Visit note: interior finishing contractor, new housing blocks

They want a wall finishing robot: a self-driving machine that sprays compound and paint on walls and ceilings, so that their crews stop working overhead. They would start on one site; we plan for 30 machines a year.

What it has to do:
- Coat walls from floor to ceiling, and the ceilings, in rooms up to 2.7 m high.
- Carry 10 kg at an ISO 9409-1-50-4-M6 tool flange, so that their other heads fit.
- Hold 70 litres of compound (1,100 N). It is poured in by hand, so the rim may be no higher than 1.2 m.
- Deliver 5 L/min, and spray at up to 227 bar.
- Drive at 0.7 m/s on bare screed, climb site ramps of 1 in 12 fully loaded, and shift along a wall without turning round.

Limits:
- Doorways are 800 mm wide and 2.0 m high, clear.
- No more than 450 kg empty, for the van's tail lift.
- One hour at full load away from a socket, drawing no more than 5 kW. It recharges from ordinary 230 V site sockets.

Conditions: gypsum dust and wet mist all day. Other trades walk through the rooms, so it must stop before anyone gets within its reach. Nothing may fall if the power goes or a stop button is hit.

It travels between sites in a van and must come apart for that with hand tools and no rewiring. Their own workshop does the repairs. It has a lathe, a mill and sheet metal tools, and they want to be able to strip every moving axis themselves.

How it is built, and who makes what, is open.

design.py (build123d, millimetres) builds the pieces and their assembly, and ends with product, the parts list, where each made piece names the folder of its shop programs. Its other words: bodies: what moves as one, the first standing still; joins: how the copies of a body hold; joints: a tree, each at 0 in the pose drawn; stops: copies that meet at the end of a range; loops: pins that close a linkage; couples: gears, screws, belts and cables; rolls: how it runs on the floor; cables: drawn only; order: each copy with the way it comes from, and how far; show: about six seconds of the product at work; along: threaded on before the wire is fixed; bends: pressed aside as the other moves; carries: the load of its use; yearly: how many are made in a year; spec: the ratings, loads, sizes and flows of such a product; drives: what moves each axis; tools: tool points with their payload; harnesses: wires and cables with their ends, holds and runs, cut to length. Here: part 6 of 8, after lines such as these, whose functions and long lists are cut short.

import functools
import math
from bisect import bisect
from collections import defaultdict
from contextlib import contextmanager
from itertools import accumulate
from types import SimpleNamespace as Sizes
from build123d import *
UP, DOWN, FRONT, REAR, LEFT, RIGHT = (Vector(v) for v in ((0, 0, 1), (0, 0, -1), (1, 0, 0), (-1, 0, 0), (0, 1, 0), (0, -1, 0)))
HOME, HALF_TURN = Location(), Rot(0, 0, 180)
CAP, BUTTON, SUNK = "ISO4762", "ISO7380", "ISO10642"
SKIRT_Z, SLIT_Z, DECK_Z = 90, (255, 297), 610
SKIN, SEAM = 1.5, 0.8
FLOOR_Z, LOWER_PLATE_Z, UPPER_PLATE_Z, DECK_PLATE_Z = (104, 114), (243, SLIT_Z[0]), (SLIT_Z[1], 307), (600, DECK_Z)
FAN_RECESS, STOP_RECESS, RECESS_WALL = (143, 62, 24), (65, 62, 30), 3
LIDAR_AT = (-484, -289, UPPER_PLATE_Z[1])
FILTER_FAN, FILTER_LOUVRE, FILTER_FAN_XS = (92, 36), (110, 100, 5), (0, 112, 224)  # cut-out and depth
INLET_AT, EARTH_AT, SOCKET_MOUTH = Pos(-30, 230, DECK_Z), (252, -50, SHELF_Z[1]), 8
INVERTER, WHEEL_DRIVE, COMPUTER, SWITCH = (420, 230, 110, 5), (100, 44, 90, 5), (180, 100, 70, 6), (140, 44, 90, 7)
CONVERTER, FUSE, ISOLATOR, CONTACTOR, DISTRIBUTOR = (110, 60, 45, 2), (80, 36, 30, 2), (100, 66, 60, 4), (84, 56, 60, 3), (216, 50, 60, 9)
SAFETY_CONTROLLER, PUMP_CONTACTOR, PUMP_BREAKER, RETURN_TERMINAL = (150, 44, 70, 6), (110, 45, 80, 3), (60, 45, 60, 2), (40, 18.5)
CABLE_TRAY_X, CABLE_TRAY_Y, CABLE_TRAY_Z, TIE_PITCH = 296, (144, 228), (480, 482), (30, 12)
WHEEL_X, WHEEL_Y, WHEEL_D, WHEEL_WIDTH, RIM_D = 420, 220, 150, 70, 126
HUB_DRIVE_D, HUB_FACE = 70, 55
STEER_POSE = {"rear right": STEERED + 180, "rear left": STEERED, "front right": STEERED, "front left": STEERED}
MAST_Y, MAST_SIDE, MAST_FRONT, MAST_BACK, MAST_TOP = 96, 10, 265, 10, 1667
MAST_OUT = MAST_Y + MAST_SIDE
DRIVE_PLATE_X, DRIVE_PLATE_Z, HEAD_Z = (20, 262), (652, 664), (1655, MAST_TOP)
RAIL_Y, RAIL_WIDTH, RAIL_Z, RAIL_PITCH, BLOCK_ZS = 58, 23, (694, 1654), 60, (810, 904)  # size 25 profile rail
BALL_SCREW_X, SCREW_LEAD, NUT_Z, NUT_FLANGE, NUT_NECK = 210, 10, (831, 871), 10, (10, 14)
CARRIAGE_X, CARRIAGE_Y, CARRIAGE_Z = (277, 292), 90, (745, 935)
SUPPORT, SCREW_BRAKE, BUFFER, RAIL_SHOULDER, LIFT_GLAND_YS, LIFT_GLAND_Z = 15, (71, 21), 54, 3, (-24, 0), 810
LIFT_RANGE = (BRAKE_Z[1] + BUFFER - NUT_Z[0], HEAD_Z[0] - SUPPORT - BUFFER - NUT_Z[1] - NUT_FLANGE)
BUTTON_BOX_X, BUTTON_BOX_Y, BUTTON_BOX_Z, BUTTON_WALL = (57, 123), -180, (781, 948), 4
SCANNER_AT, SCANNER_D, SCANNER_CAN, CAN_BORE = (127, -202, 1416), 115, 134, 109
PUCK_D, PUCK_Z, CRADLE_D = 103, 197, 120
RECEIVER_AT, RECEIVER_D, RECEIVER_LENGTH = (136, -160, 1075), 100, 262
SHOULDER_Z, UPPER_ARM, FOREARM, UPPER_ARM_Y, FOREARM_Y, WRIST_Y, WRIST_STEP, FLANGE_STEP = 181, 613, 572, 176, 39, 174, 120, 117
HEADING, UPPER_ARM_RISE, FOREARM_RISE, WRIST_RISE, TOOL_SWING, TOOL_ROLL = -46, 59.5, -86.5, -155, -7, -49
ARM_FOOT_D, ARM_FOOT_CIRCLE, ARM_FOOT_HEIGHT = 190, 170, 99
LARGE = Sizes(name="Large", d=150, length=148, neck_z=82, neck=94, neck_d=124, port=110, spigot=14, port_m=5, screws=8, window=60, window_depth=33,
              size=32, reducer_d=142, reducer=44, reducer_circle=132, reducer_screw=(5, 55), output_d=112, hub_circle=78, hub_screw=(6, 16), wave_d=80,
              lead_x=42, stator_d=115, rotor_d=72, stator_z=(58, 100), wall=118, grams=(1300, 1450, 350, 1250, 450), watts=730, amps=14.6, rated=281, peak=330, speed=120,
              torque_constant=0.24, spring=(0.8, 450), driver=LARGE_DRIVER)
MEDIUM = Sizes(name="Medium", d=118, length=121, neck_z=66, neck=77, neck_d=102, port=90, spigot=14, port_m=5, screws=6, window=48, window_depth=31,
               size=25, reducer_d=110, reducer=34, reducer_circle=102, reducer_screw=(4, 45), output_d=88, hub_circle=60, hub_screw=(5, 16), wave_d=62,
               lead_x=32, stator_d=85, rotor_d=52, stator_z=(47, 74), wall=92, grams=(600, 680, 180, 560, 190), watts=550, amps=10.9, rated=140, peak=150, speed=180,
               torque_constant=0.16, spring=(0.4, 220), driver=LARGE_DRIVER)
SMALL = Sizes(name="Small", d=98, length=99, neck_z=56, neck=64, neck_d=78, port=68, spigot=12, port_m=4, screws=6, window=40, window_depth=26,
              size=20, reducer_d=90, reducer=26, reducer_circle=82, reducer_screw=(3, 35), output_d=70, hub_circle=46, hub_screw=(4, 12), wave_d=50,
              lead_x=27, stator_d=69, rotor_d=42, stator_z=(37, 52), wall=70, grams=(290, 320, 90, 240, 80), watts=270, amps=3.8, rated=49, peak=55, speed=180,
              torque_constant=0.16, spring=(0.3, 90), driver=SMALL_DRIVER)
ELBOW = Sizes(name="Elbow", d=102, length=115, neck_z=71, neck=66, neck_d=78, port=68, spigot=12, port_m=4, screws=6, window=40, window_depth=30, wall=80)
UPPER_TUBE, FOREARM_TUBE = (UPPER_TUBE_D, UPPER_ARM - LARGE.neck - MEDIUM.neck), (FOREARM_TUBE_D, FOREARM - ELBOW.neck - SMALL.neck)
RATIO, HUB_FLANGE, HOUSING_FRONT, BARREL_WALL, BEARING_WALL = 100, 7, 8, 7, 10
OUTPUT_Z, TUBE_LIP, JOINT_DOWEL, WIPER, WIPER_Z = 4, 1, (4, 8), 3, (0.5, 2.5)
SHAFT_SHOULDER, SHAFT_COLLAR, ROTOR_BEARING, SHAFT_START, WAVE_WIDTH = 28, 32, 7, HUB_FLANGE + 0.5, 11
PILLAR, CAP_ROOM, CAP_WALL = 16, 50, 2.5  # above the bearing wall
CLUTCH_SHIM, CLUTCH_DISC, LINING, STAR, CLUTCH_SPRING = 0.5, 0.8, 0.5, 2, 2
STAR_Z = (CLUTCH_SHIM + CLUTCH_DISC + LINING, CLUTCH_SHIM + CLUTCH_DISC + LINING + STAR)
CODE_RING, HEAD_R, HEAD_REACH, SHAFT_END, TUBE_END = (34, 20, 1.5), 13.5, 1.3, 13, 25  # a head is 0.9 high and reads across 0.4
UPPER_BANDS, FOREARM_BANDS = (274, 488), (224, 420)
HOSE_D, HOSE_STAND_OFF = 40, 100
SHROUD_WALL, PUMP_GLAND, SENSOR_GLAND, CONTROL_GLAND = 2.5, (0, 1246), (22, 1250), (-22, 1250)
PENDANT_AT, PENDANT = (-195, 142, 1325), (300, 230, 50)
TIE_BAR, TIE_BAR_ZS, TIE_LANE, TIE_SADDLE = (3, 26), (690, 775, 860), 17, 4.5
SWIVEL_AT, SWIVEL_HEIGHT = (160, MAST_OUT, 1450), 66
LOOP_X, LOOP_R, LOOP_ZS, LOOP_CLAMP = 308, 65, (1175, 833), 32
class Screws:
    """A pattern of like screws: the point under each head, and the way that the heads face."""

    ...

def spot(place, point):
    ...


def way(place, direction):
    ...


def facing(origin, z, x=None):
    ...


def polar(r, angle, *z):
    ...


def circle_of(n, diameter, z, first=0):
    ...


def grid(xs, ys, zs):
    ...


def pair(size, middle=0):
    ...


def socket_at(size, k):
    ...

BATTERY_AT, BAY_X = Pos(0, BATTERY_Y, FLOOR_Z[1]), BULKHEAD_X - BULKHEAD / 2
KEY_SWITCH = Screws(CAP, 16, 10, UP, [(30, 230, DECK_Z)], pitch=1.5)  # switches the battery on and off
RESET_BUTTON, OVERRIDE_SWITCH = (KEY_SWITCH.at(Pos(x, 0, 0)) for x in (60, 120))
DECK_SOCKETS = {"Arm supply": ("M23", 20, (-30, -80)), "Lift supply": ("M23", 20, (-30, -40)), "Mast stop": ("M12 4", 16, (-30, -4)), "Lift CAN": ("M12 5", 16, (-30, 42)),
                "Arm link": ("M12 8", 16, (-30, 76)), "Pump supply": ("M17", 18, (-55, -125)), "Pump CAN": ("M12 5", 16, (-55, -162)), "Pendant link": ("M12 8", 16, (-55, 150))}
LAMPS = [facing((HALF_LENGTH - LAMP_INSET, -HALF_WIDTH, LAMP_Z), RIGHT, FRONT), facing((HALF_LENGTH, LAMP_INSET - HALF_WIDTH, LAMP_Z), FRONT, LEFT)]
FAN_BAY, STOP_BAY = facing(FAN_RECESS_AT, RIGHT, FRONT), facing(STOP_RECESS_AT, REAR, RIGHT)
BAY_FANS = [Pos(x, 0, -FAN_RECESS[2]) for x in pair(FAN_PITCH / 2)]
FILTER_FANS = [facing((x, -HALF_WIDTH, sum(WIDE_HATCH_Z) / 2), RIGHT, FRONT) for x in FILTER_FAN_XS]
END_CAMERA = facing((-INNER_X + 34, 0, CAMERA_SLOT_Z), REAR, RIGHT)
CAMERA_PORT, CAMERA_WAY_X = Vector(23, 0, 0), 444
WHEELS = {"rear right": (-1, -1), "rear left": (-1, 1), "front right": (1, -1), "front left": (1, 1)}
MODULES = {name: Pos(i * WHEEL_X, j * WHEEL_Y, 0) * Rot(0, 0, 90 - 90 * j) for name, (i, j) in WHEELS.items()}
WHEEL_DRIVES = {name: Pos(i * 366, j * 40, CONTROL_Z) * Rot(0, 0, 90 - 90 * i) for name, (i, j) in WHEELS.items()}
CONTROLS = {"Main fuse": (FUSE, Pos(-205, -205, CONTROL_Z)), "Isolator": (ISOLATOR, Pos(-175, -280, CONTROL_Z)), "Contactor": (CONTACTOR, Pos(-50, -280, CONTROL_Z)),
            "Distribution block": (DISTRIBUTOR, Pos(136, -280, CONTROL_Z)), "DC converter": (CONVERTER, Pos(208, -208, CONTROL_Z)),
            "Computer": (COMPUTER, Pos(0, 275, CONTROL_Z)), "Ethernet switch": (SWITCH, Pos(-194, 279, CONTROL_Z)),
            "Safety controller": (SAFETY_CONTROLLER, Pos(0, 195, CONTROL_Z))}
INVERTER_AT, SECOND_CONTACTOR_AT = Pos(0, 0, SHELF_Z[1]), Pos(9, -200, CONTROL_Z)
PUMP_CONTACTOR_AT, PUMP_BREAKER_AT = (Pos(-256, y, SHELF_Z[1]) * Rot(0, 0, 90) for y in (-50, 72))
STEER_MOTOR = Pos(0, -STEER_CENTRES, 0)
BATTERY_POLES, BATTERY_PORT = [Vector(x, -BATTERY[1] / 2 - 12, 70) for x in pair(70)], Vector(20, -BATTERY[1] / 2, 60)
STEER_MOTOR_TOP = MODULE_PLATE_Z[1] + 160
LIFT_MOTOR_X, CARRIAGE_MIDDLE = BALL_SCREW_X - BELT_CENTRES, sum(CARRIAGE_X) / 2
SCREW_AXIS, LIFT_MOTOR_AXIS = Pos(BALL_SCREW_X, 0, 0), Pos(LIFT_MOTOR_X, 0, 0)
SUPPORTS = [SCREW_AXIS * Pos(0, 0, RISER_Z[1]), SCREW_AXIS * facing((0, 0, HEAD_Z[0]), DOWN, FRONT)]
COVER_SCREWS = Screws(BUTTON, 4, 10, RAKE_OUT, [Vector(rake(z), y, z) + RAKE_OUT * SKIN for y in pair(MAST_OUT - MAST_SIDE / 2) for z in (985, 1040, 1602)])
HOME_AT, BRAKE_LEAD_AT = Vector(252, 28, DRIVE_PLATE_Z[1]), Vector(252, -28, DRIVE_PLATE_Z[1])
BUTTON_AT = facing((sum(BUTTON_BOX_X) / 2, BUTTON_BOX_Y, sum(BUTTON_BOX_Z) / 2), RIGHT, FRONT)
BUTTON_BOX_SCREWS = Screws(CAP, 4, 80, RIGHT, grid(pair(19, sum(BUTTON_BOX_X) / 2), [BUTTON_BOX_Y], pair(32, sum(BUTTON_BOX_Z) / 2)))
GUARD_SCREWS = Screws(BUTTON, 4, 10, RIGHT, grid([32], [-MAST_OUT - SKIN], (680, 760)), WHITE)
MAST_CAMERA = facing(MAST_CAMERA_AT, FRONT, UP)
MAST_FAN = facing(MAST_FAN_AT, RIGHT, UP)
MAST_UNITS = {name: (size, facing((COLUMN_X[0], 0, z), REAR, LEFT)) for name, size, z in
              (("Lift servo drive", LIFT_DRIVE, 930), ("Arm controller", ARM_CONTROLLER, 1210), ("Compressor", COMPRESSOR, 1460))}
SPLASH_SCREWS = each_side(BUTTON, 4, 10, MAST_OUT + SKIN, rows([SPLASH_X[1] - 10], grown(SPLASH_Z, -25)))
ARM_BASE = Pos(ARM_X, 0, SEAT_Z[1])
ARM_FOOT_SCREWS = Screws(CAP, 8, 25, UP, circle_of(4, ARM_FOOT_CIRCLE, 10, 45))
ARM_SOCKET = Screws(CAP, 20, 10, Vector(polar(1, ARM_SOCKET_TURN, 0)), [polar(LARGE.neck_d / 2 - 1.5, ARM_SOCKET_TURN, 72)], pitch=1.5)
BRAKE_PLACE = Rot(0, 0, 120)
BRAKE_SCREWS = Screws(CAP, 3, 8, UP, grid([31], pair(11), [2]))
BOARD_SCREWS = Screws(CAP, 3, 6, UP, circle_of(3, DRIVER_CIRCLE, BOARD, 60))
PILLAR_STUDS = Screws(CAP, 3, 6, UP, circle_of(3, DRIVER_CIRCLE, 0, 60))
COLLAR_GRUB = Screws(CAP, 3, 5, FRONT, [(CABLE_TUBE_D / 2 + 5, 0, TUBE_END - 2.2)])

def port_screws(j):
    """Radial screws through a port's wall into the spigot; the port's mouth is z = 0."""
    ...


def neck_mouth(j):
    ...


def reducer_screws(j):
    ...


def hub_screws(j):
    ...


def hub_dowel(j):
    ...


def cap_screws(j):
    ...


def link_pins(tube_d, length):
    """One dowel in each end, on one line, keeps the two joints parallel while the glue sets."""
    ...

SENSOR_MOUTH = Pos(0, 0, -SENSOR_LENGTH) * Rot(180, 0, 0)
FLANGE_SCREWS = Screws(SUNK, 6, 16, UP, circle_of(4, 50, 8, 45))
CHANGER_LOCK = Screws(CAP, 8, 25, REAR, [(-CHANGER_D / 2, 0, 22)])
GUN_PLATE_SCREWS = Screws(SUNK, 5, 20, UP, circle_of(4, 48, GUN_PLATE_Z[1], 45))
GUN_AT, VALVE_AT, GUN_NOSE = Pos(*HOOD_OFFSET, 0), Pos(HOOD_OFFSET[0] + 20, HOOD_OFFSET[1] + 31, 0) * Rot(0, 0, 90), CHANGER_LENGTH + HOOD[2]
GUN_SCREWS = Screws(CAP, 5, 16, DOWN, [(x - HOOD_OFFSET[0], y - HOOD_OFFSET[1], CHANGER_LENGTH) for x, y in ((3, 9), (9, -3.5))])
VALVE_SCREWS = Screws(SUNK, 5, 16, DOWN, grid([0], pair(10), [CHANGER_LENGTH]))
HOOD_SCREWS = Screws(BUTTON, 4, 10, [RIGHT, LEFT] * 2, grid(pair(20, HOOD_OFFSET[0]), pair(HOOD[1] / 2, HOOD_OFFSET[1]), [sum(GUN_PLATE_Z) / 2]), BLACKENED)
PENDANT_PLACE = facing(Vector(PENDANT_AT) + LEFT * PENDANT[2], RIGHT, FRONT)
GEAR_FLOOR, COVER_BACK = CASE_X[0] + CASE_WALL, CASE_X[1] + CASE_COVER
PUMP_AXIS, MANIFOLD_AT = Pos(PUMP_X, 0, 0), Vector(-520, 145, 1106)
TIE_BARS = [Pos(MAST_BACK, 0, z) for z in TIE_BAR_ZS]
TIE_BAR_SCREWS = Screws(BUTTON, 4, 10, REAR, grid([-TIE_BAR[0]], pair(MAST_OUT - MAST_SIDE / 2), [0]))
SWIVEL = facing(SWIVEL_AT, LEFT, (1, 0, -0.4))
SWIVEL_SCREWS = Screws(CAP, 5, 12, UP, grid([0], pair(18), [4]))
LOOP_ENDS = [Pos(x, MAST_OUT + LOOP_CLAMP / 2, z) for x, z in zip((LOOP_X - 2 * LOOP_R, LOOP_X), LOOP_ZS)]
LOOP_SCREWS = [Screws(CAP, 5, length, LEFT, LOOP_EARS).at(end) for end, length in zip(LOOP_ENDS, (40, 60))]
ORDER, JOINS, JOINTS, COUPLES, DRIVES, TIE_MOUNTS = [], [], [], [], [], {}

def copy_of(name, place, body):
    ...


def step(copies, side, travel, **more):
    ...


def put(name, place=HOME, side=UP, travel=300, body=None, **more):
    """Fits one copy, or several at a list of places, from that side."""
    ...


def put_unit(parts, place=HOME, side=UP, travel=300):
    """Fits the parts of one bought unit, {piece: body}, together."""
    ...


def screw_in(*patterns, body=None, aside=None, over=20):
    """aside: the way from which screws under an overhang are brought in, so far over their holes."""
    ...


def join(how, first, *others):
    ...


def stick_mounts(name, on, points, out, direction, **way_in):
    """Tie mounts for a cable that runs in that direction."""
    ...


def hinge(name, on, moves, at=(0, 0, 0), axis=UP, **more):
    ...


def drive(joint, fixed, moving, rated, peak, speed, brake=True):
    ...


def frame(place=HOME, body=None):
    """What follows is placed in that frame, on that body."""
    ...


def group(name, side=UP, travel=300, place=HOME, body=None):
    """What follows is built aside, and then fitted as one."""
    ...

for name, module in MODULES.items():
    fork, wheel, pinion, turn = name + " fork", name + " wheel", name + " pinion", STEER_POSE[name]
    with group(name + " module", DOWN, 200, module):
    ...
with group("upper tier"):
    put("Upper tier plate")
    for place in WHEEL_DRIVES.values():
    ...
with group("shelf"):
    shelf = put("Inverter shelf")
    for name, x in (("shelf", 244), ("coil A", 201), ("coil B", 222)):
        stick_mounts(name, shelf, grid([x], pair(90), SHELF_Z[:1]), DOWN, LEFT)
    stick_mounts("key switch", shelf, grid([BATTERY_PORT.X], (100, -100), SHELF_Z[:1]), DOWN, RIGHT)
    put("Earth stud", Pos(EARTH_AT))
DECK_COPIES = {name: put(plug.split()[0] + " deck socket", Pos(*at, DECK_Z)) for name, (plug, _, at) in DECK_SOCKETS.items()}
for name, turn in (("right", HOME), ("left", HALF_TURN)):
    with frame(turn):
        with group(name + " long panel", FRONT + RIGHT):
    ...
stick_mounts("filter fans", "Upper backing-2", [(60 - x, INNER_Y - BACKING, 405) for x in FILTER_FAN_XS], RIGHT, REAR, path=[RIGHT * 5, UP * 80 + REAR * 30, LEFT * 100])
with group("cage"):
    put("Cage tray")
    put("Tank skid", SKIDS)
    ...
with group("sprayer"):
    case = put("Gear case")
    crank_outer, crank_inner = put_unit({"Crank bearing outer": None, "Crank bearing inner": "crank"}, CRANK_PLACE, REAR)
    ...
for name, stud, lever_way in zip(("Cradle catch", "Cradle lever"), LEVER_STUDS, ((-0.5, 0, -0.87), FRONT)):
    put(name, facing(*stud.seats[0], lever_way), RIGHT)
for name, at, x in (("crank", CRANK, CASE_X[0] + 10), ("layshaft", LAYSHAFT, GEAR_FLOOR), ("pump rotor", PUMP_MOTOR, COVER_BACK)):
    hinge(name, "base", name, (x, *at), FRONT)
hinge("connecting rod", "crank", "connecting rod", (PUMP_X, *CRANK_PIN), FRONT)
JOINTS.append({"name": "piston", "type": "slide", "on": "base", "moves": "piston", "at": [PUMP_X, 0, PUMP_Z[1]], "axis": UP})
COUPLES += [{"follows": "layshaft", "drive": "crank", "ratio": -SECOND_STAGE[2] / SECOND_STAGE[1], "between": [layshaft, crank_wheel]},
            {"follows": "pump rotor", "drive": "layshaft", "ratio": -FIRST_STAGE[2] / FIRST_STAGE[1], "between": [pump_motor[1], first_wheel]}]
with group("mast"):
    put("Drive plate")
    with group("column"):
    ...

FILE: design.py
screw_in(TIE_BAR_SCREWS.at(*TIE_BARS))
put("Hose swivel", SWIVEL, LEFT)
screw_in(SWIVEL_SCREWS.at(SWIVEL))
put("Loop spacer", side=LEFT, body="carriage")
for place, screws, body in zip(LOOP_ENDS, LOOP_SCREWS, ("base", "carriage")):
    put("Conduit clamp", place, LEFT, body=body)
    screw_in(screws, body=body)
put("Cable guard", path=[UP * 15, RIGHT * 200])
screw_in(GUARD_SCREWS)
with group("button box", RIGHT):
    put("Button box")
    with frame(BUTTON_AT):
        put("Stop collar")
        put("Stop button", Pos(0, 0, 1))
        put("Stop contacts", Pos(0, 0, RECESS_WALL - BUTTON_WALL), DOWN)
screw_in(BUTTON_BOX_SCREWS)
with group("splash guard", UP, 950):
    join("weld", put("Splash guard"), put("Splash guard lid"))
screw_in(*SPLASH_SCREWS)
stick_mounts("Pendant link", "Splash guard-1", grid([-30], [MAST_OUT + SKIN], (820, 940)), LEFT, UP)
with group("mast cover", UP, 800):
    cover, box, lid = put("Mast cover"), put("Mast box", side=REAR), put("Mast box lid", side=REAR)
    join("weld", box, cover, lid)  # TIG stitches
screw_in(COVER_SCREWS)
JOINTS.append({"name": "lift", "type": "slide", "on": "base", "moves": "carriage", "at": [CARRIAGE_X[0], 0, sum(BLOCK_ZS) / 2], "axis": UP, "range": LIFT_RANGE})
hinge("lift screw", "base", "lift screw", (BALL_SCREW_X, 0, DRIVE_PLATE_Z[1]))
hinge("lift rotor", "base", "lift rotor", (LIFT_MOTOR_X, 0, DRIVE_PLATE_Z[1]))
COUPLES += [{"follows": "lift screw", "drive": "lift", "ratio": -360 / SCREW_LEAD, "between": [ball_screw, ball_nut], "unit": True},
            {"follows": "lift rotor", "drive": "lift screw", "between": [motor_pulley, screw_pulley], "belt": belt}]
drive("lift", motor, shaft, 1350, 4000, 150)
STOPS = [{"joint": "lift", "at": at, "between": meet} for at, meet in zip(LIFT_RANGE, ([ball_nut, low_buffer], [ball_nut, high_buffer]))]


def rising(angle):
    return way(Rot(0, -angle, 0), FRONT)


ARM = ARM_BASE * Rot(0, 0, HEADING)
UPPER_WAY, FORE_WAY, WRIST_WAY = rising(UPPER_ARM_RISE), rising(FOREARM_RISE), rising(WRIST_RISE)
TOOL_WAY = rising(WRIST_RISE + 90).rotate(Axis((0, 0, 0), WRIST_WAY), TOOL_SWING)
TOOL_SIDE = WRIST_WAY.rotate(Axis((0, 0, 0), TOOL_WAY), TOOL_ROLL)
SHOULDER_AT = UP * SHOULDER_Z
ELBOW_AT = SHOULDER_AT + UPPER_WAY * UPPER_ARM
WRIST_AT = ELBOW_AT + FORE_WAY * FOREARM
HAND_AT = WRIST_AT + LEFT * WRIST_Y + WRIST_WAY * WRIST_STEP
ELBOW_FACE = ELBOW_AT + LEFT * (UPPER_ARM_Y - MEDIUM.neck_z)
ELBOW_FOLD = UPPER_ARM_RISE - FOREARM_RISE
FLANGE = ARM * facing(HAND_AT + TOOL_WAY * FLANGE_STEP, TOOL_WAY, TOOL_SIDE)
ELBOW_PLACE = ARM * facing(ELBOW_FACE, RIGHT, FORE_WAY)
UPPER_LINK, FORE_LINK = ARM * Pos(SHOULDER_AT) * Rot(0, -UPPER_ARM_RISE, 0), ARM * Pos(ELBOW_AT) * Rot(0, -FOREARM_RISE, 0)
LINKS = ["carriage", "shoulder", "upper arm", "forearm", "wrist", "hand", "tool"]
ARM_JOINTS = [  # size, output face, way into the housing, way of the neck, clocking of the hub
    (LARGE, UP * ARM_FOOT_HEIGHT, UP, LEFT, Vector(polar(1, -HEADING))),
    (LARGE, SHOULDER_AT + LEFT * LARGE.neck, LEFT, UPPER_WAY, UP),
    (MEDIUM, ELBOW_FACE, LEFT, -UPPER_WAY, FORE_WAY),
    (SMALL, WRIST_AT + LEFT * (FOREARM_Y + SMALL.neck_z), RIGHT, -FORE_WAY, WRIST_WAY),
    (SMALL, HAND_AT - WRIST_WAY * SMALL.neck, -WRIST_WAY, RIGHT, TOOL_WAY),
    (SMALL, HAND_AT + TOOL_WAY * SMALL.neck_z, -TOOL_WAY, -WRIST_WAY, TOOL_SIDE)]
HOUSINGS = [ARM * facing(at, inward, neck_way) for _, at, inward, neck_way, _ in ARM_JOINTS]
JOINT_COPIES = []


def arm_joint(k, side):
    """Builds joint k on the bench and fits it. The first two housings turn on their hubs; the others turn their hubs."""
    (j, at, inward, _, clock), name, rotor = ARM_JOINTS[k], f"J{k + 1}", f"J{k + 1} rotor"
    own, other = (LINKS[k + 1], LINKS[k]) if k < 2 else LINKS[k:k + 2]
    hub, wall = HOUSINGS[k].inverse() * ARM * facing(at, inward, clock), Pos(0, 0, j.wall)
    with group(name, side, place=HOUSINGS[k], body=own):
        join("glue", housing := put(j.name + " housing"), stator := put(j.name + " stator", side=DOWN))
        rear_outer, rear_inner = put_unit({"Rotor bearing outer": own, "Rotor bearing inner": rotor}, Pos(0, 0, j.wall - ROTOR_BEARING))
        with group(rotor, DOWN, body=rotor):
            join("glue", shaft := put(j.name + " rotor shaft"), magnets := put(j.name + " rotor"))
            join("press", shaft, put("Tube bush", wall * Pos(0, 0, SHAFT_END)))
        step(reducer := [copy_of(j.name + " reducer ring", HOME, own), copy_of(j.name + " reducer output", hub, other), copy_of(j.name + " wave generator", HOME, rotor)], DOWN, 300)
        screw_in(reducer_screws(j))
        put(j.name + " rotor spacer", side=DOWN, body=rotor)
        front_outer, front_inner = put_unit({"Rotor bearing outer": other, "Rotor bearing inner": rotor}, Pos(0, 0, SHAFT_START), DOWN)
        join("press", shaft, rear_inner, front_inner)
        join("glue", shaft, reducer[2])
        join("glue", housing, rear_outer)
        join("glue", reducer[1], front_outer)
        with group(name + " hub", DOWN, place=hub, body=other):
            join("glue", flange := put("Long wrist hub" if k == 3 else j.name + " hub"), put(j.name + " cable tube"))
            join("press", flange, put("Joint dowel", Pos(hub_dowel(j) - UP * JOINT_DOWEL[1] / 2)))
        screw_in(hub_screws(j).at(hub), body=other)
        join("glue", housing, seal := put(j.name + " seal ring", side=DOWN))
        join("glue", seal, put(j.name + " wiper", side=DOWN))
        with frame(wall):
            with frame(body=rotor):
                put("Clutch shim")
                join("glue", put("Friction disc", Pos(0, 0, CLUTCH_SHIM)), put("Clutch lining", Pos(0, 0, STAR_Z[0] - LINING)))
                put("Brake star")
                join("glue", put("Clutch lining", Pos(0, 0, STAR_Z[1])), put("Friction disc", Pos(0, 0, STAR_Z[1] + LINING)))
                put(j.name + " wave spring")
                join("glue", put("Clutch nut"), put("Motor encoder ring"))
            brake = put("Brake solenoid", BRAKE_PLACE)
            screw_in(BRAKE_SCREWS.at(BRAKE_PLACE))
            put("Board pillar", [Pos(p) for p, _ in PILLAR_STUDS.seats])
            board = put(j.driver.name, Pos(0, 0, PILLAR))
            screw_in(BOARD_SCREWS.at(Pos(0, 0, PILLAR)))
            with group(name + " encoder", body=other):
                join("glue", put("Encoder collar"), put("Joint encoder ring", side=DOWN))
                put("Collar set screw", facing(*COLLAR_GRUB.seats[0]), FRONT, 10)
        hinge(name, *LINKS[k:k + 2], (0, 0, HOUSING_FRONT), range=[-160 - ELBOW_FOLD, 160 - ELBOW_FOLD] if k == 2 else [-360, 360])
        hinge(rotor, own, rotor, (0, 0, j.wall - 3))
    COUPLES.append({"follows": rotor, "drive": name, "ratio": -RATIO if k < 2 else RATIO, "between": [reducer[2], reducer[1]], "unit": True})
    drive(name, stator, magnets, j.rated, j.peak, j.speed)
    JOINT_COPIES.append(Sizes(size=j, place=HOUSINGS[k], body=own, housing=housing, stator=stator, brake=brake, board=board, seal=seal))


def link_tube(name, mouth, size, first, last):
    with group(name.lower() + " tube", place=mouth, body=name.lower()):
        join("glue", tube := put(name + " tube"), put(first, side=DOWN), put(last, Pos(0, 0, size[1]) * Rot(180, 0, 0)))
        join("press", tube, *put("Joint dowel", [facing(p, REAR) for p in link_pins(*size)], FRONT, 20))


def close_port(j, housing, body):
    screw_in(port_screws(j).at(housing * neck_mouth(j)), body=body)


with frame(ARM_BASE, "carriage"):
    join("press", "Arm seat-1", *put("Foot dowel", [Pos(p) for p in circle_of(2, ARM_FOOT_CIRCLE, -14)]))
with group("arm", travel=1000):
    with frame(ARM_BASE, "carriage"):
        put("Arm foot")
        put("Arm socket", facing(*ARM_SOCKET.seats[0]), ARM_SOCKET.seats[0][1], 60)
    arm_joint(0, UP)
    screw_in(port_screws(LARGE).at(ARM_BASE * Pos(0, 0, ARM_FOOT_HEIGHT)), body="carriage")
    arm_joint(1, UP)
    close_port(LARGE, HOUSINGS[0], "shoulder")
    link_tube("Upper arm", HOUSINGS[1] * neck_mouth(LARGE), UPPER_TUBE, "Shoulder tube end", "Elbow tube end")
    close_port(LARGE, HOUSINGS[1], "upper arm")
    arm_joint(2, REAR)
    close_port(MEDIUM, HOUSINGS[2], "upper arm")
    put("Elbow bracket", ELBOW_PLACE, way(ELBOW_PLACE, UP), body="forearm")
    screw_in(port_screws(MEDIUM).at(ELBOW_PLACE * Rot(180, 0, 0)), body="forearm")
    link_tube("Forearm", ELBOW_PLACE * neck_mouth(ELBOW), FOREARM_TUBE, "Forearm tube end", "Forearm tube end")
    close_port(ELBOW, ELBOW_PLACE, "forearm")
    for k in (3, 4, 5):
        arm_joint(k, REAR)
        close_port(SMALL, HOUSINGS[k], LINKS[k])
    with frame(FLANGE, "tool"):
        sensor = put("Force sensor")
        screw_in(port_screws(SMALL).at(SENSOR_MOUTH))
    for j, place, body in [(c.size, c.place, c.body) for c in JOINT_COPIES] + [(ELBOW, ELBOW_PLACE, "forearm")]:
        with frame(place, body):
            put(j.name + " cap", travel=60)
            screw_in(cap_screws(j), aside=REAR * 120 if place is HOUSINGS[5] else None)
for p, out in ARM_FOOT_SCREWS.seats:
    screw_in(Screws(CAP, ARM_FOOT_SCREWS.m, ARM_FOOT_SCREWS.length, out, [p]).at(ARM_BASE), body="carriage", aside=Vector(0, 5 * p.Y, 0))
ALONG_BARREL = Location(Plane((0, 0, 0), UP, LEFT))
SLEEVES = {}
for name, place, body in (("Shoulder", HOUSINGS[0] * ALONG_BARREL, "shoulder"), ("Upper arm", UPPER_LINK, "upper arm"), ("Forearm", FORE_LINK, "forearm"),
                          ("Wrist", HOUSINGS[4] * ALONG_BARREL, "wrist"), ("Cuff", HOUSINGS[5] * ALONG_BARREL, "hand")):
    SLEEVES[name] = [put(f"{name} {half} panel", place, body=body, in_place="wound") for half in ("back", "front")]
    join("sew", *SLEEVES[name])
for name, tie, k, z in (("Shoulder", "Shoulder tie", 0, 5.5), ("Wrist", "Wrist tie", 4, 3.5), ("Cuff", "Wrist tie", 5, 3.5)):
    join("tie", put(tie, HOUSINGS[k] * Pos(0, 0, z) * Rot(0, 0, 60), body=JOINT_COPIES[k].body, in_place="wound"), *SLEEVES[name])
    join("glue", JOINT_COPIES[k].seal, *SLEEVES[name])  # double-sided tape under the hem keeps the mist out
HOLDERS = []
for name, link, y, bands, side in (("Upper arm", UPPER_LINK, UPPER_ARM_Y, UPPER_BANDS, LEFT), ("Forearm", FORE_LINK, FOREARM_Y, FOREARM_BANDS, UP)):
    for x in bands:
        HOLDERS.append((name.lower(), place := link * facing((x, y, 0), FRONT, side)))
        with frame(place, name.lower()):
            join("clamp", put(name + " band", in_place="wound"), put(name + " hose holder", side=FRONT, travel=100), *SLEEVES[name])
with frame(FLANGE, "tool"):
    join("clamp", put("Wrist strap", travel=100), sensor)
    join("press", put("Flange dowel", Pos(25, 0, -6), travel=100), sensor)
    put("Changer plug", travel=100)
    screw_in(FLANGE_SCREWS)
    with group("spray head", travel=100):
        put("Gun plate")
        put("Gun valve", VALVE_AT)
        screw_in(VALVE_SCREWS.at(VALVE_AT))
        put("Changer socket", side=DOWN)
        screw_in(GUN_PLATE_SCREWS)
        put("Spray gun", GUN_AT)
        screw_in(GUN_SCREWS.at(GUN_AT))
    screw_in(CHANGER_LOCK)
    put("Gun hood", travel=180)
    screw_in(HOOD_SCREWS)
    put("Tip guard", GUN_AT * Pos(0, 0, GUN_NOSE) * Rot(0, 0, 100), travel=50)


# ---------------------------------------------------------------- wiring
# The key switch on the deck wakes the battery; the isolator, behind the right door, is for service.
# 51.2 V, 95 A: battery, 150 A fuse, isolator; from there the inverter (53 A with the pump at full load, 60 A on a flat battery), the converter (7 A) and two contactors in series.
# All three return to the battery by the distribution block's minus bar.
# 48 V behind the contactors: four wheel drives and the lift drive, fused at 20 A, and the arm controller at 25 A.
# 230 V, 11 A: from the charging inlet to the inverter, and from there on 4 mm2 to a 12 A breaker, which guards the 1.5 mm2 through the twin pump contactor to the pump motor.
# The computer starts and stops the pump and sets its pressure on a CAN line of its own; the manifold's transducer closes that loop, and its relief valve opens at 250 bar.
# The frame has an earth stud of its own; the motor's earth core also bonds pump, tank and, through the conductive hose, the gun.
# 24 V, 7 A: from the converter to the stop relay board, and fused there to computer, safety controller, switch, lidars, base fans, filter fans, lamps and coils.
# The switch feeds the pendant's dock by PoE. The dock charges the pendant, and is its radio link from outside the steel panels.
# The safety controller reads two loops through the three stop buttons, both outputs of each lidar, the reset button and the contactors' mirror contacts.
# It reads the wheels' safe speed and heading on their CAN and the arm's safe position on the Ethernet, and there switches the lidars' fields:
#   travel, to 0.8 m/s: 0.7 m ahead and 0.15 m beside; approach, to 0.15 m/s: 0.15 m ahead and 0.07 m beside; door, only with all wheels nearly straight ahead: the same but 0.02 m beside. In all three, arm, lift and gun are held safely off.
#   work, wheels at rest: 2.8 m all round, cut back to the wall or corner, which the lidars watch as a reference contour. Only this set frees arm, lift and gun,
#   so the lift never moves while anyone can reach the mast's handles.
# While the override key on the deck is held, the fields are muted and the wheels alone may creep at 0.1 m/s, to get clear.
# On a stop it tells the computer at once, and the drives brake on a ramp. After 0.5 s its two channels drop the board's two relays, whatever the computer does;
# each relay opens one 48 V contactor and one half of the pump contactor, and brakes and gun close.
# Each wheel drive runs a steering motor, and a wheel motor with its brake, each on one cable with its encoder. CAN links them and the lift drive to the computer.
# The lift drive has a motor and brake cable, an encoder cable, the home sensor and the brake on the screw.
# The arm controller feeds scanner, mast camera, mast fan and compressor. Its 48 V and CAN go through the hanging loop and from joint board to joint board
# to the force sensor, whose output works the gun's valve. Each joint board runs its own motor and brake, and reads both encoder rings.
# J2 at rated torque and full speed draws 17 A, which the controller allows the whole arm without end: with its other loads that is 910 of its 1,200 W.
# It times each move so that the joints together stay under 2,400 W; its chopper burns what the arm gives back.
# The wrists hang on an 8 A fuse on the elbow's board. At full speed each motor's back-EMF is 41 V.

HARNESSES = []
# Cables, as kind, diameter and amps
SUPPLY, ARM_SUPPLY, MAINS, PAIR = ("2x2.5 flex cable", 8, 15), ("2x4 flex cable", 9.8, 19), ("3x1.5 cable", 7.1, 11), ("2x0.25 cable", 3.8, 0.3)
SERVO, WHEEL_CABLE, SENSOR_CABLE = ("4x2.5 servo cable", 9, 15), ("4x1.0 screened robot cable with encoder and brake pairs", 7.5, 8), ("3x0.14 cable", 3, 0.02)
CAN, ETHERNET, USB, SIGNAL = ("CAN cable 2x0.25 screened", 5, 0.1), ("Cat6", 5.5, 0.1), ("USB cable", 4, 0.7), ("6x0.14 screened robot cable", 4.8, 0.8)
CONTROL_D, CORE_COLOURS = {4: 4.3, 6: 5.1, 14: 7}, 2 * "white brown green yellow grey pink blue red black violet".split()
FEED, LOOM, COIL_CABLE = ("1.5 mm2 flex", 3.1, 7), ("2 cables and 8 wires in braid", 9.8, 0.3), ("6x0.25 flex cable", CONTROL_D[6], 0.3)
# Free lengths from each end or hold to the next
CUT_LENGTHS = {
    "Battery to fuse": [270], "Fuse to isolator": [136], "Isolator to inverter": [405], "Isolator to contactor": [38], "Between the contactors": [60],
    "Contactor to block": [60], "Battery to block": [290], "Block to inverter": [405], "Converter feed": [250, 190, 210], "Converter return": [115],
    "Board feed": [145, 190, 270], "Contactor coil A": [365, 190, 165], "Contactor coil B": [280, 190, 165], "Pump contactor coils": [320, 220, 350], "Safety link": [210],
    "Frame earth": [85], "Rear right supply": [275, 331, 190], "Rear right steering": [170], "Rear right wheel": [615], "Rear left supply": [285, 331, 310],
    "Rear left steering": [170], "Rear left wheel": [615], "Front right supply": [260, 190], "Front right steering": [170], "Front right wheel": [615],
    "Front left supply": [235, 310], "Front left steering": [170], "Front left wheel": [615], "CAN across the rear": [135], "CAN across the front": [135],
    "CAN from the computer": [165], "CAN to the wheels": [260, 121, 205], "CAN along the right": [230, 271, 271, 230], "Computer link": [170], "Safety network": [215],
    "Computer supply": [160], "Switch supply": [255, 125, 195], "Rear camera": [245, 151, 570], "Rear lidar": [378, 351, 155],
    "Rear loom": [220, 455, 145, 150, 365, 130, 75, 200, 100, 115, 145, 150], "Front camera": [245, 151, 550], "Front lidar": [232, 391, 285],
    "Front loom": [225, 145, 130, 365, 75, 200, 100, 115, 165, 145], "Filter fans": [180, 120, 120, 95, 95, 95], "Lift supply lead": [475], "Arm supply lead": [435],
    "Lift CAN lead": [205, 125, 280], "Arm link lead": [395], "Pendant link lead": [310], "Pump supply lead": [275], "Pump CAN lead": [295, 460],
    "Mast stop lead": [375, 275], "Lift supply": [104, 88, 120], "Arm supply": [104, 88, 390], "Lift CAN": [130, 85, 120], "Arm link": [130, 88, 385],
    "Mast stop": [135, 90, 175], "Inverter output": [275], "Breaker to contactor": [155], "Pendant link": [175, 125, 250], "Pump supply": [130, 145, 145, 340],
    "Pump CAN": [145, 145, 145, 330], "Charging lead": [235], "Reset lead": [260], "Override lead": [280], "Key switch lead": [275, 210, 310],
    "Pressure transducer": [215, 111, 120], "Lift motor": [225], "Lift encoder": [230], "Home sensor": [90, 80, 85, 105, 90, 90, 130],
    "Screw brake": [137, 80, 85, 145, 90, 90, 120], "Mast camera": [465], "Pan motor": [505], "Lidar puck": [610], "Compressor": [310], "Mast fan": [320],
    "Receiver hose": [295], "Gun air hose": [440], "Lift loop": [545, 780, 120], "Arm bus 1": [290], "Arm bus 2": [325], "Arm bus 3": [665], "Arm bus 4": [840],
    "Arm bus 5": [255], "Arm bus 6": [245], "Arm bus 7": [180], "J1 motor": [115], "J1 brake": [55], "J2 motor": [115], "J2 brake": [55], "J3 motor": [110], "J3 brake": [55],
    "J4 motor": [100], "J4 brake": [55], "J5 motor": [100], "J5 brake": [55], "J6 motor": [100], "J6 brake": [55], "Gun valve": [185], "Needle air": [150],
    "Pump hose": [265], "Paint hose": [1495], "Drain hose": [450]}


def end(on, by, place, at, out, **more):
    return {"on": on, "by": by, "at": spot(place, at), "out": way(place, out), **more}


UNITS = {**{name + "-1": unit for name, unit in {**CONTROLS, **MAST_UNITS}.items()},
         "Contactor-2": (CONTACTOR, SECOND_CONTACTOR_AT), "Inverter-1": (INVERTER, INVERTER_AT), "Pump contactor-1": (PUMP_CONTACTOR, PUMP_CONTACTOR_AT),
         "Pump breaker-1": (PUMP_BREAKER, PUMP_BREAKER_AT)}

def socket(name, k, by, out=UP, copy=1):
    size, place = UNITS[on := f"{name}-{copy}"]
    return end(on, by, place, socket_at(size, k), out, row=way(place, LEFT if out == UP else UP))


def at_deck(name, above):
    plug, _, at = DECK_SOCKETS[name]
    return end(DECK_COPIES[name], *((plug, Pos(*at, DECK_Z), UP * SOCKET_MOUTH, UP) if above else ("lead", Pos(*at, DECK_PLATE_Z[0]), (0, 0, 0), DOWN)), keyed="by coding")


def header(board, ref):
    return {"board": board, "ref": ref, "keyed": "by colour"}


def tie(on, at, direction):
    return {"tie": on, "at": Vector(at), "along": direction}


def harness(name, after, runs, **contents):
    """Runs list ends, holds and points in turn. The ends are named a, b, c as they come."""
    ends, holds, laid, lengths = {}, {}, [], iter(CUT_LENGTHS.get(name, [0] * 99))
    for run in runs:
        via = []
        for stop in run:
            if not isinstance(stop, dict):
                via.append(list(stop))
                continue
            known, new = (holds, f"hold {len(holds) + 1}") if "along" in stop else (ends, chr(97 + len(ends)))
            known[key := next((k for k, v in known.items() if v is stop), new)] = stop
            via += [key] if stop is run[-1] else [key, next(lengths)]
        laid.append({"via": via})
    HARNESSES.append({"name": name, "after": after, "ends": ends, "holds": holds, "runs": laid, **contents})
    return laid


def between(kind, start="a", finish="b"):
    return {**dict(zip(("kind", "d", "amps"), kind)), "from": start, "to": finish}


def cable(name, after, kind, *run):
    return harness(name, after, [run], cables=[between(kind)])


def wires(name, after, cores, *run):
    return harness(name, after, [run], wires=[[net, f"a.{pin}", f"b.{pin}", *rest] for pin, (net, *rest) in enumerate(cores, 1)])


def control_cable(nets, amps, finish="b", first_pin=1):
    cores = [[net, str(first_pin + k), str(k + 1), CORE_COLOURS[k], amps] for k, net in enumerate(nets)]
    return {**between((f"{len(nets)}x0.25 flex cable", CONTROL_D[len(nets)]), finish=finish), "cores": cores}


def control(name, after, nets, amps, *run):
    return harness(name, after, [run], cables=[control_cable(nets, amps)])


def on_tray(x, y, kind, direction=FRONT):
    return tie(f"Cable tray-{1 + (y < 0)}", (x, y, CABLE_TRAY_Z[1] + kind[1] / 2 + 0.2), direction)


def up_mast(lane, kind):
    return [tie(f"Tie bar-{k}", (MAST_BACK - TIE_BAR[0] - kind[1] / 2 - 0.2, lane * TIE_LANE, z), UP) for k, z in enumerate(TIE_BAR_ZS, 1)]


def on_mounts(name, d):
    return [tie(copy, spot(place, (0, 0, TIE_SADDLE + d / 2 + 0.2)), way(place, FRONT)) for copy, place in TIE_MOUNTS[name]]


def on_post(i, j, row, d):
    return on_mounts(("post", i, j), d)[row]


def at_drive(corner, k, by):
    place = WHEEL_DRIVES[corner]
    return end(f"Wheel servo drive-{list(WHEELS).index(corner) + 1}", by, place, socket_at(WHEEL_DRIVE, k), UP, row=LEFT, keyed="by coding pins")


def stud(name, k, out, copy=1):
    return socket(name, k, "ring M8", out, copy)


BASE_OPEN, DECK_ON, PANELS_ON, MAST_OPEN, RELAYS = "Inverter-1", "Key switch-1", "@left lamp corner skirt", "Conduit clamp-2", "Stop relay board-1"
for name, net, colour, amps, *run in (
        ("Battery to fuse", "B+", "red", 95, end("Battery-1", "ring M8", BATTERY_AT, BATTERY_POLES[0], UP, row=RIGHT), (-72, -148, 305), (-92, -180, 348), stud("Main fuse", 1, FRONT)),
        ("Fuse to isolator", "B+", "red", 95, stud("Main fuse", 0, REAR), (-270, -242, 362), stud("Isolator", 0, REAR)),
        ("Isolator to inverter", "B+", "red", 60, stud("Isolator", 1, LEFT), (-188, -240, 420), (-180, -242, 500), (-170, -180, 552), stud("Inverter", 0, RIGHT)),
        ("Isolator to contactor", "B+", "red", 50, stud("Isolator", 3, FRONT), stud("Contactor", 0, REAR)),
        ("Between the contactors", "B+ switched", "red", 50, stud("Contactor", 2, LEFT), stud("Contactor", 0, RIGHT, 2)),
        ("Contactor to block", "+48V", "red", 50, stud("Contactor", 2, RIGHT, 2), stud("Distribution block", 0, LEFT)),
        ("Battery to block", "GND", "black", 95, end("Battery-1", "ring M8", BATTERY_AT, BATTERY_POLES[1], UP, row=RIGHT), (70, -148, 320), (68, -185, 376), stud("Distribution block", 1, LEFT)),
        ("Block to inverter", "GND", "black", 60, stud("Distribution block", 2, LEFT), (88, -240, 420), (86, -242, 500), (84, -180, 552), stud("Inverter", 3, RIGHT))):
    wires(name, "Battery-1" if run[0]["on"] == "Battery-1" else BASE_OPEN, [(net, "35 mm2 silicone " + colour, amps)], *run)
CONVERTER_INPUT = [end("DC converter-1", "screw", CONTROLS["DC converter"][1], socket_at(CONVERTER, 0) + FRONT * x, UP) for x in pair(6)]
wires("Converter feed", BASE_OPEN, [("B+", FEED[0] + " red", FEED[2])], socket("Isolator", 2, "screw"), (-150, -262, 500), on_tray(-60, -222, FEED), on_tray(120, -222, FEED), (180, -246, 480), CONVERTER_INPUT[0])
wires("Converter return", BASE_OPEN, [("GND", FEED[0] + " black", FEED[2])], CONVERTER_INPUT[1], (182, -235, 408),
      end("Distribution block-1", "screw", CONTROLS["Distribution block"][1], (*RETURN_TERMINAL, DISTRIBUTOR[2] + 6), UP))
wires("Board feed", BASE_OPEN, [("+24V", "AWG16 red", 7), ("GND", "AWG16 black", 7)], socket("DC converter", 1, "Mini-Fit 2"),
      *on_mounts("shelf", 5.7), (245, 270, 400), header(RELAYS, "J1"))[0]["cover"] = "braid"
for n, (channel, ref, feedback, via) in enumerate((("A", "J2", ("SAFE", "MIRROR1"), (60, -236, 425)), ("B", "J8", ("MIRROR1", "MIRROR2"), (80, -185, 410))), 1):
    control(f"Contactor coil {channel}", BASE_OPEN, ["READY_" + channel, "GND", *feedback], 0.3,
            socket("Contactor", 1, "Micro-Fit 2x2", copy=n), via, *on_mounts("coil " + channel, CONTROL_D[4]), header(RELAYS, ref))
control("Pump contactor coils", BASE_OPEN, "READY_A GND READY_B GND MIRROR2 MIRROR3".split(), 0.1, header(RELAYS, "J9"), (158, 246, 440), (140, 240, 505),
        on_tray(30, 186, COIL_CABLE, REAR), on_tray(-180, 186, COIL_CABLE, REAR), (-268, 130, 540), (-274, 10, 572), socket("Pump contactor", 1, "Micro-Fit 2x3"))
SAFETY_NETS = "SAFE GND A1 B1 A4 B4 OSSD_A1 OSSD_B1 OSSD_A2 OSSD_B2 OUT_A OUT_B MIRROR3 HALT".split()
control("Safety link", BASE_OPEN, SAFETY_NETS, 0.3, header(RELAYS, "J10"), (115, 203, 440), socket("Safety controller", 5, "Micro-Fit 2x7"))
wires("Frame earth", BASE_OPEN, [("PE", "4 mm2 flex green-yellow", 11)], end("Inverter-1", "screw", INVERTER_AT, (INVERTER[0] / 2, 20, 25), FRONT),
      end("Earth stud-1", "ring M5", Pos(EARTH_AT), (0, 0, 8), LEFT, row=UP))

for n, ((corner, (i, j)), way_out) in enumerate(zip(WHEELS.items(), (5, 6, 7, 8)), 1):
    module, name, lane = MODULES[corner], corner.capitalize(), -168 - 6 * j
    along_tray = [on_tray(60, lane, SUPPLY, REAR)] * (i < 0) + [on_tray(i * 270, lane, SUPPLY, FRONT * i)]
    cable(name + " supply", BASE_OPEN, SUPPLY, socket("Distribution block", way_out, "XT60"), (40 + 24 * way_out - 8 * (i + 1), -262, 492), *along_tray,
          (i * (326 + 4 * j), -115, 492 + 8 * j), *[(i * 326, -20, 500)] * (j > 0), at_drive(corner, 0, "XT60"))
    cable(name + " steering", BASE_OPEN, WHEEL_CABLE, end(f"Steering motor-{n}", "lead", module * STEER_MOTOR, (0, 0, STEER_MOTOR_TOP), UP), (i * 413, j * 90, 462), at_drive(corner, 4, "Mini-Fit 2x4"))
    cable(name + " wheel", BASE_OPEN, WHEEL_CABLE, end(f"Wheel motor-{n}", "lead", module * Rot(0, 0, STEER_POSE[corner]), (0, -25, (WHEEL_D + HUB_DRIVE_D) / 2), UP),
          *(module.position + UP * z for z in (200, 300, 400)), (i * 402, j * 130, 510), at_drive(corner, 3, "Mini-Fit 2x5"))
for name, i in (("rear", -1), ("front", 1)):
    cable(f"CAN across the {name}", BASE_OPEN, CAN, at_drive(name + " left", 2, "Micro-Fit 3"), (i * 366, 0, 455), at_drive(name + " right", 2, "Micro-Fit 3"))
cable("CAN from the computer", BASE_OPEN, CAN, socket("Computer", 1, "Micro-Fit 3"), (-30, 235, 448), {**socket("Safety controller", 2, "Micro-Fit 3"), "keyed": "by colour"})
cable("CAN to the wheels", BASE_OPEN, CAN, {**socket("Safety controller", 1, "Micro-Fit 3"), "keyed": "by colour"}, (-55, 238, 455), (-80, 232, 505),
      on_tray(-150, 162, CAN, REAR), on_tray(-270, 162, CAN, REAR), (-342, 100, 480), at_drive("rear left", 1, "Micro-Fit 3"))
cable("CAN along the right", BASE_OPEN, CAN, at_drive("rear right", 1, "Micro-Fit 3"), (-346, -115, 482), *(on_tray(x, -186, CAN) for x in (-270, 0, 270)), (346, -115, 482), at_drive("front right", 1, "Micro-Fit 3"))
cable("Computer link", BASE_OPEN, ETHERNET, socket("Computer", 0, "RJ45"), (-115, 275, 470), socket("Ethernet switch", 5, "RJ45"))
cable("Safety network", BASE_OPEN, ETHERNET, socket("Safety controller", 0, "RJ45"), (-95, 220, 460), (-145, 258, 475), socket("Ethernet switch", 4, "RJ45"))
wires("Computer supply", BASE_OPEN, [("PC", "AWG18 red", 2.5), ("GND", "AWG18 black", 2.5), ("STATUS", "AWG22 white", 0.01)], header(RELAYS, "J6"), (110, 275, 430), socket("Computer", 5, "Mini-Fit 3"))[0]["cover"] = "braid"
wires("Switch supply", BASE_OPEN, [("SENSORS", "AWG22 red", 0.9), ("GND", "AWG22 black", 0.9)], header(RELAYS, "J7"), (135, 280, 470), (105, 246, 492),
      on_tray(60, 222, PAIR, REAR), on_tray(-60, 222, PAIR, REAR), (-120, 255, 510), socket("Ethernet switch", 6, "Micro-Fit 2"))
for n, (name, i, turn) in enumerate((("Rear", -1, HOME), ("Front", 1, HALF_TURN)), 1):
    x, lidar = i * CAMERA_WAY_X, turn * Pos(LIDAR_AT)
    cable(name + " camera", BASE_OPEN, USB, socket("Computer", 1 + n, "USB-A"), (i * 25, 258, 497), (i * 65, 200, 504), on_tray(i * 120, 174, USB, FRONT * i), on_tray(i * 270, 174, USB, FRONT * i),
          (i * 405, 150, 482), (x, 60, 450), (x, i * CAMERA_PORT.X, 320), (x, i * CAMERA_PORT.X, 230), end(f"Depth camera-{n}", "USB-C", turn * END_CAMERA, CAMERA_PORT, DOWN))
    across_rear = [(-440, 268, 490), (-495, 225, 480), on_post(-1, 1, 1, 5.5), on_post(-1, -1, 1, 5.5)] if i < 0 else [(-225, 255, 505), *(on_tray(x, 198, ETHERNET) for x in (-120, 270)), (430, 250, 470)]
    cable(name + " lidar", BASE_OPEN, ETHERNET, socket("Ethernet switch", n - 1, "RJ45"), *[(-290, 270, 500)] * (i < 0), *across_rear, end(f"Safety lidar-{n}", "M12 4", lidar, (0, 14, 48), UP))

    fork, lamps = {"at": Vector(i * 400, i * 225, 530), "along": FRONT}, {"at": Vector(-400, 232, 520), "along": REAR} if i < 0 else on_post(1, -1, 0, 4.3)
    loads = [end(f"Stop contacts-{n}", "screw", turn * STOP_BAY, (0, 0, -STOP_RECESS[2] - 42), DOWN), end(f"Safety lidar-{n}", "M8 4", lidar, (0, -14, 48), UP),
             *(end(f"Fan frame-{2 * n - 1 + k}", "lead", turn * FAN_BAY * fan, (0, 0, 0), DOWN) for k, fan in enumerate(BAY_FANS)),
             *(end(f"Status lamp-{5 - 2 * n + k}", "JST XH 2", turn * HALF_TURN * lamp, (0, -40, -14), DOWN, row=UP) for k, lamp in enumerate(LAMPS))]
    start = [header(RELAYS, f"J{2 + n}"), (205 + 15 * i, 245, 480)]
    trunk = ([start + [on_tray(150, 210, LOOM, REAR), on_tray(-270, 210, LOOM, REAR), lamps], [lamps, (-480, 228, 520), on_post(-1, 1, 0, 8.8), on_post(-1, -1, 0, 8.8), fork]] if i < 0 else
             [start + [on_tray(270, 210, LOOM), fork], [fork, on_post(1, 1, 0, 4), lamps]])
    safety = [control_cable([f"A{n}", f"A{n + 1}", f"B{n}", f"B{n + 1}"], 0.05), control_cable(["SENSORS", f"OSSD_A{n}", "GND", f"OSSD_B{n}"], 0.2, "c", 5)]
    cores = [(net, f"{load}.{pin}") for load, plus in zip("defg", ("FANS", "FANS", "READY_A", "READY_A")) for pin, net in enumerate((plus, "GND"), 1)]
    for run in harness(name + " loom", PANELS_ON, trunk + [[fork if k < 4 else lamps, load] for k, load in enumerate(loads)], cables=safety,
                       wires=[[net, f"a.{pin}", load, "AWG22 " + ("black" if net == "GND" else "red"), 0.2] for pin, (net, load) in enumerate(cores, 9)]):
        run["cover"] = "braid"

FAN_TIES = on_mounts("filter fans", 5)
FAN_PLUGS = [end(f"Filter fan-{k}", "JST XH 2", HALF_TURN * fan, (0, 0.3 - FILTER_FAN[0] / 2, -22), RIGHT, row=FRONT) for k, fan in enumerate(FILTER_FANS, 1)]
for run in harness("Filter fans", TIE_MOUNTS["filter fans"][-1][0], [[header(RELAYS, "J11"), (160, 318, 395), *FAN_TIES], *map(list, zip(FAN_TIES, FAN_PLUGS))],
                   wires=[[net, f"a.{2 * k + pin}", f"{load}.{pin}", "AWG22 " + colour, 0.25] for k, load in enumerate("bcd") for pin, net, colour in ((1, "FANS", "red"), (2, "GND", "black"))]):
    run["cover"] = "braid"

MAST_STOP_NETS = ["A3", "A4", "B3", "B4"]
for name, kind, *run in (
        ("Lift supply", SUPPLY, socket("Distribution block", 4, "XT60"), (130, -265, 530), (60, -150, 566), (10, -70, 556)),
        ("Arm supply", ARM_SUPPLY, socket("Distribution block", 3, "screw"), (100, -275, 510), (20, -210, 550), (-20, -135, 552)),
        ("Lift CAN", CAN, at_drive("front left", 1, "Micro-Fit 3"), (342, 100, 480), on_tray(270, 162, CAN, REAR), on_tray(150, 162, CAN, REAR), (70, 115, 555), (10, 65, 556)),
        ("Arm link", ETHERNET, socket("Ethernet switch", 2, "RJ45"), (-195, 250, 530), (-85, 110, 556)),
        ("Pendant link", ETHERNET, socket("Ethernet switch", 3, "RJ45"), (-172, 258, 525), (-90, 182, 545)),
        ("Pump supply", MAINS, socket("Pump contactor", 0, "screw"), (-220, -108, 578), (-110, -125, 562)),
        ("Pump CAN", CAN, socket("Computer", 4, "Micro-Fit 3"), (40, 255, 505), (10, 190, 515), on_tray(-60, 150, CAN, REAR), (-125, 110, 555), (-125, -60, 552), (-95, -135, 548))):
    cable(name + " lead", DECK_ON, kind, *run, at_deck(name, False))
control("Mast stop lead", DECK_ON, MAST_STOP_NETS, 0.05, header(RELAYS, "J5"), (165, 280, 515), on_tray(90, 150, SIGNAL, REAR), (50, 110, 566), (10, 20, 575), at_deck("Mast stop", False))
cable("Lift supply", MAST_OPEN, SUPPLY, at_deck("Lift supply", True), *up_mast(-3, SUPPLY)[1:], socket("Lift servo drive", 0, "XT60"))
cable("Arm supply", MAST_OPEN, ARM_SUPPLY, at_deck("Arm supply", True), *up_mast(-4, ARM_SUPPLY)[1:], (30, -72, 970), (38, -72, 1080), (10, -70, 1150), socket("Arm controller", 0, "screw"))
cable("Lift CAN", MAST_OPEN, CAN, at_deck("Lift CAN", True), *up_mast(3, CAN)[1:], socket("Lift servo drive", 5, "Micro-Fit 3"))
cable("Arm link", MAST_OPEN, ETHERNET, at_deck("Arm link", True), *up_mast(4, ETHERNET)[1:], (30, 72, 970), (38, 72, 1080), (6, 70, 1150), socket("Arm controller", 7, "RJ45"))
control("Mast stop", MAST_OPEN, MAST_STOP_NETS, 0.05, at_deck("Mast stop", True), *up_mast(-2, SIGNAL)[1:],
      (45, -72, 880), (88, -95, 864), end("Stop contacts-3", "screw", BUTTON_AT, (0, 0, -43), DOWN))
cable("Inverter output", BASE_OPEN, ("3x4 flex cable", 10.5, MAINS[2]), socket("Inverter", 1, "screw", LEFT), (-130, 78, 556), (-215, 87, 566), socket("Pump breaker", 1, "screw"))
cable("Breaker to contactor", BASE_OPEN, MAINS, socket("Pump breaker", 0, "screw"), (-254, 22, 565), socket("Pump contactor", 2, "screw"))
cable("Pendant link", "@mast cover", ETHERNET, at_deck("Pendant link", True), *on_mounts("Pendant link", ETHERNET[1]),
      end("Pendant-1", "M12 8", PENDANT_PLACE, (125, -PENDANT[1] / 2, PENDANT[2] / 2), RIGHT))
for name, kind, via, gland in (("Pump supply", MAINS, [(-105, -20, 1215)], PUMP_GLAND), ("Pump CAN", CAN, [(-72, -85, 1150), (-120, -50, 1215)], CONTROL_GLAND)):
    cable(name, "@pendant", kind, {**at_deck(name, True), "fitted_in_place": True}, *on_mounts(name, kind[1]), *via, end("Pump motor-1", "lead", HOME, (COVER_BACK + 240, *gland), FRONT))
cable("Charging lead", "Charging inlet-1", MAINS, end("Charging inlet-1", "lead", INLET_AT, (0, -11.8, -24), RIGHT), (-8, 120, 556), socket("Inverter", 2, "screw", LEFT))
cable("Reset lead", DECK_ON, PAIR, end("Reset button-1", "lead", Pos(RESET_BUTTON.seats[0][0]), (0, 0, -10), DOWN), (70, 246, 480), (25, 218, 445), socket("Safety controller", 3, "Micro-Fit 2"))
cable("Override lead", DECK_ON, ("4x0.25 cable", CONTROL_D[4], 0.05), end("Override switch-1", "lead", Pos(OVERRIDE_SWITCH.seats[0][0]), (0, 0, -10), DOWN),
      (118, 258, 520), (90, 238, 458), (50, 212, 440), socket("Safety controller", 4, "Micro-Fit 2x2"))
cable("Key switch lead", "Battery-1", PAIR, end("Key switch-1", "lead", Pos(KEY_SWITCH.seats[0][0]), (0, -6.5, -24), RIGHT), (30, 150, 570), (24, 135, 500), (20, 135, 430),
      *on_mounts("key switch", PAIR[1]), (20, -145, 370), (20, -148, 250), (20, -178, 205), end("Battery-1", "Micro-Fit 2", BATTERY_AT, BATTERY_PORT, RIGHT))
cable("Pressure transducer", "@pendant", SENSOR_CABLE, end("Pump motor-1", "lead", HOME, (COVER_BACK + 240, *SENSOR_GLAND), FRONT), (-175, 60, 1240),
      *on_mounts("cradle", 3), end("Filter manifold-1", "M8 3", Pos(MANIFOLD_AT), (23, 0, 120), FRONT))
for k, (name, kind, by) in enumerate((("Lift motor", SERVO, "Mega-Fit 2x3"), ("Lift encoder", SIGNAL, "Micro-Fit 2x3"))):
    cable(name, MAST_OPEN, kind, end("Lift motor-1", "lead", LIFT_MOTOR_AXIS, (-46, LIFT_GLAND_YS[k], LIFT_GLAND_Z), REAR), (-18, LIFT_GLAND_YS[k], 870), socket("Lift servo drive", k + 1, by))
for name, kind, side, lane, way_in, *start in (
        ("Home sensor", SENSOR_CABLE, 1, 2, (4, "JST XH 3"), end("Home sensor-1", "lead", Pos(HOME_AT), (0, 0, -12), DOWN)),
        ("Screw brake", PAIR, -1, 1, (3, "Micro-Fit 2"), end("Screw brake-1", "lead", SUPPORTS[0] * Rot(0, 0, -34), (SCREW_BRAKE[0] / 2, 0, SUPPORT + 5), (1, 0, -1.5)), BRAKE_LEAD_AT - UP * 6)):
    later = [*up_mast(lane, kind), {**socket("Lift servo drive", *way_in), "fitted_in_place": True}]
    cable(name, TIE_MOUNTS["sill", side][-1][0], kind, *start, (250, side * 50, 628), *on_mounts(("sill", side), kind[1]), (16, side * 59, 635), *({**stop, "after": MAST_OPEN} for stop in later))
cable("Mast camera", MAST_OPEN, USB, socket("Arm controller", 1, "USB-A"), (-15, -50, 1270), (60, -55, 1350), (128, -101, 1376), (156, -130, 1380), (210, -146, 1345), end("Depth camera-3", "USB-C", MAST_CAMERA, CAMERA_PORT, DOWN))
cable("Pan motor", MAST_OPEN, SIGNAL, socket("Arm controller", 2, "Micro-Fit 2x3"), (-15, -30, 1280), (60, -35, 1365), (108, -101, 1382), (106, -185, 1400), end("Pan motor-1", "lead", Pos(SCANNER_AT), (-30, 0, SCANNER_CAN - 55), DOWN))
cable("Lidar puck", MAST_OPEN, SIGNAL, socket("Arm controller", 3, "RJ45"), (-25, -10, 1280), (60, -15, 1370), (122, -101, 1384), (127, -190, 1402), (127, -202, 1500),
      end("Lidar puck-1", "lead", Pos(SCANNER_AT), (0, -4, PUCK_Z - PUCK_D / 2), DOWN))
cable("Compressor", MAST_OPEN, ("2x0.5 cable", 5, 2.5), socket("Arm controller", 4, "Micro-Fit 2"), (-10, 14, 1260), (-10, 24, 1410), socket("Compressor", 1, "Micro-Fit 2"))
cable("Mast fan", MAST_OPEN, PAIR, socket("Arm controller", 5, "JST XH 2"), (18, 28, 1160), (36, 15, 1092), (100, -30, 1045), end("Fan frame-5", "lead", MAST_FAN, (0, 0, 0), DOWN))
cable("Receiver hose", MAST_OPEN, ("PU hose 6x4", 6), socket("Compressor", 0, "fitting"), (-5, -45, 1420), (50, -72, 1372), (112, -101, 1356), end("Air receiver-1", "fitting", Pos(RECEIVER_AT), (0, 7, RECEIVER_LENGTH + 20), LEFT))
cable("Gun air hose", MAST_OPEN, ("PU hose 6x4", 6), end("Air receiver-1", "fitting", Pos(RECEIVER_AT), (0, 0, RECEIVER_LENGTH + 26), REAR), (92, -140, 1362), (108, -101, 1368),
      (120, 0, 1356), (134, 101, 1356), (136, 160, 1372), end("Hose swivel-1", "fitting", SWIVEL, (0, HOSE_D / 2 + 3, SWIVEL_HEIGHT), LEFT))
FIXED_END, MOVING_END = ({"by": f"Conduit clamp-{k}", "at": place.position + UP * 15, "along": DOWN} for k, place in enumerate(LOOP_ENDS, 1))
ARM_INLET = ARM_BASE * facing(*ARM_SOCKET.seats[0])
BUS_AMPS = (17, 17, 14, 8, 6, 6, 0.3)
harness("Lift loop", "@arm", [[socket("Arm controller", 6, "screw"), (-26, 50, 1280), (30, 55, 1368), (122, 101, 1372), (175, 126, 1300), FIXED_END],
                              [FIXED_END, (LOOP_X - LOOP_R, MOVING_END["at"].Y, 720), MOVING_END], [MOVING_END, end("Arm socket-1", "M23", ARM_INLET, UP * SOCKET_MOUTH, UP)]],
        wires=[["+48V", "a.1", "b.1", "2.5 mm2 silicone red", BUS_AMPS[0]], ["GND", "a.2", "b.2", "2.5 mm2 silicone black", BUS_AMPS[0]]],
        cables=[{**between(("2x0.25 screened robot cable", 4.7)), "cores": [["CANH", "3", "3", "yellow", 0.1], ["CANL", "4", "4", "green", 0.1]]}])
for run, cover in zip(HARNESSES[-1]["runs"], ("braid", "conduit 17", "braid")):
    run["cover"] = cover


def in_joint(k, *points):
    """Points in joint k, with z from its bearing wall."""
    return [spot(JOINT_COPIES[k].place, (x, y, z + JOINT_COPIES[k].size.wall)) for x, y, z in points]


def through_tube(k):
    ref, over = ("J5", (-2, 11, 45)) if k == 2 else ("J1", (-12, 0, 45))
    return [header(JOINT_COPIES[k].board, ref), *in_joint(k, over, (0, 0, 28), (0, 0, -JOINT_COPIES[k].size.wall))]
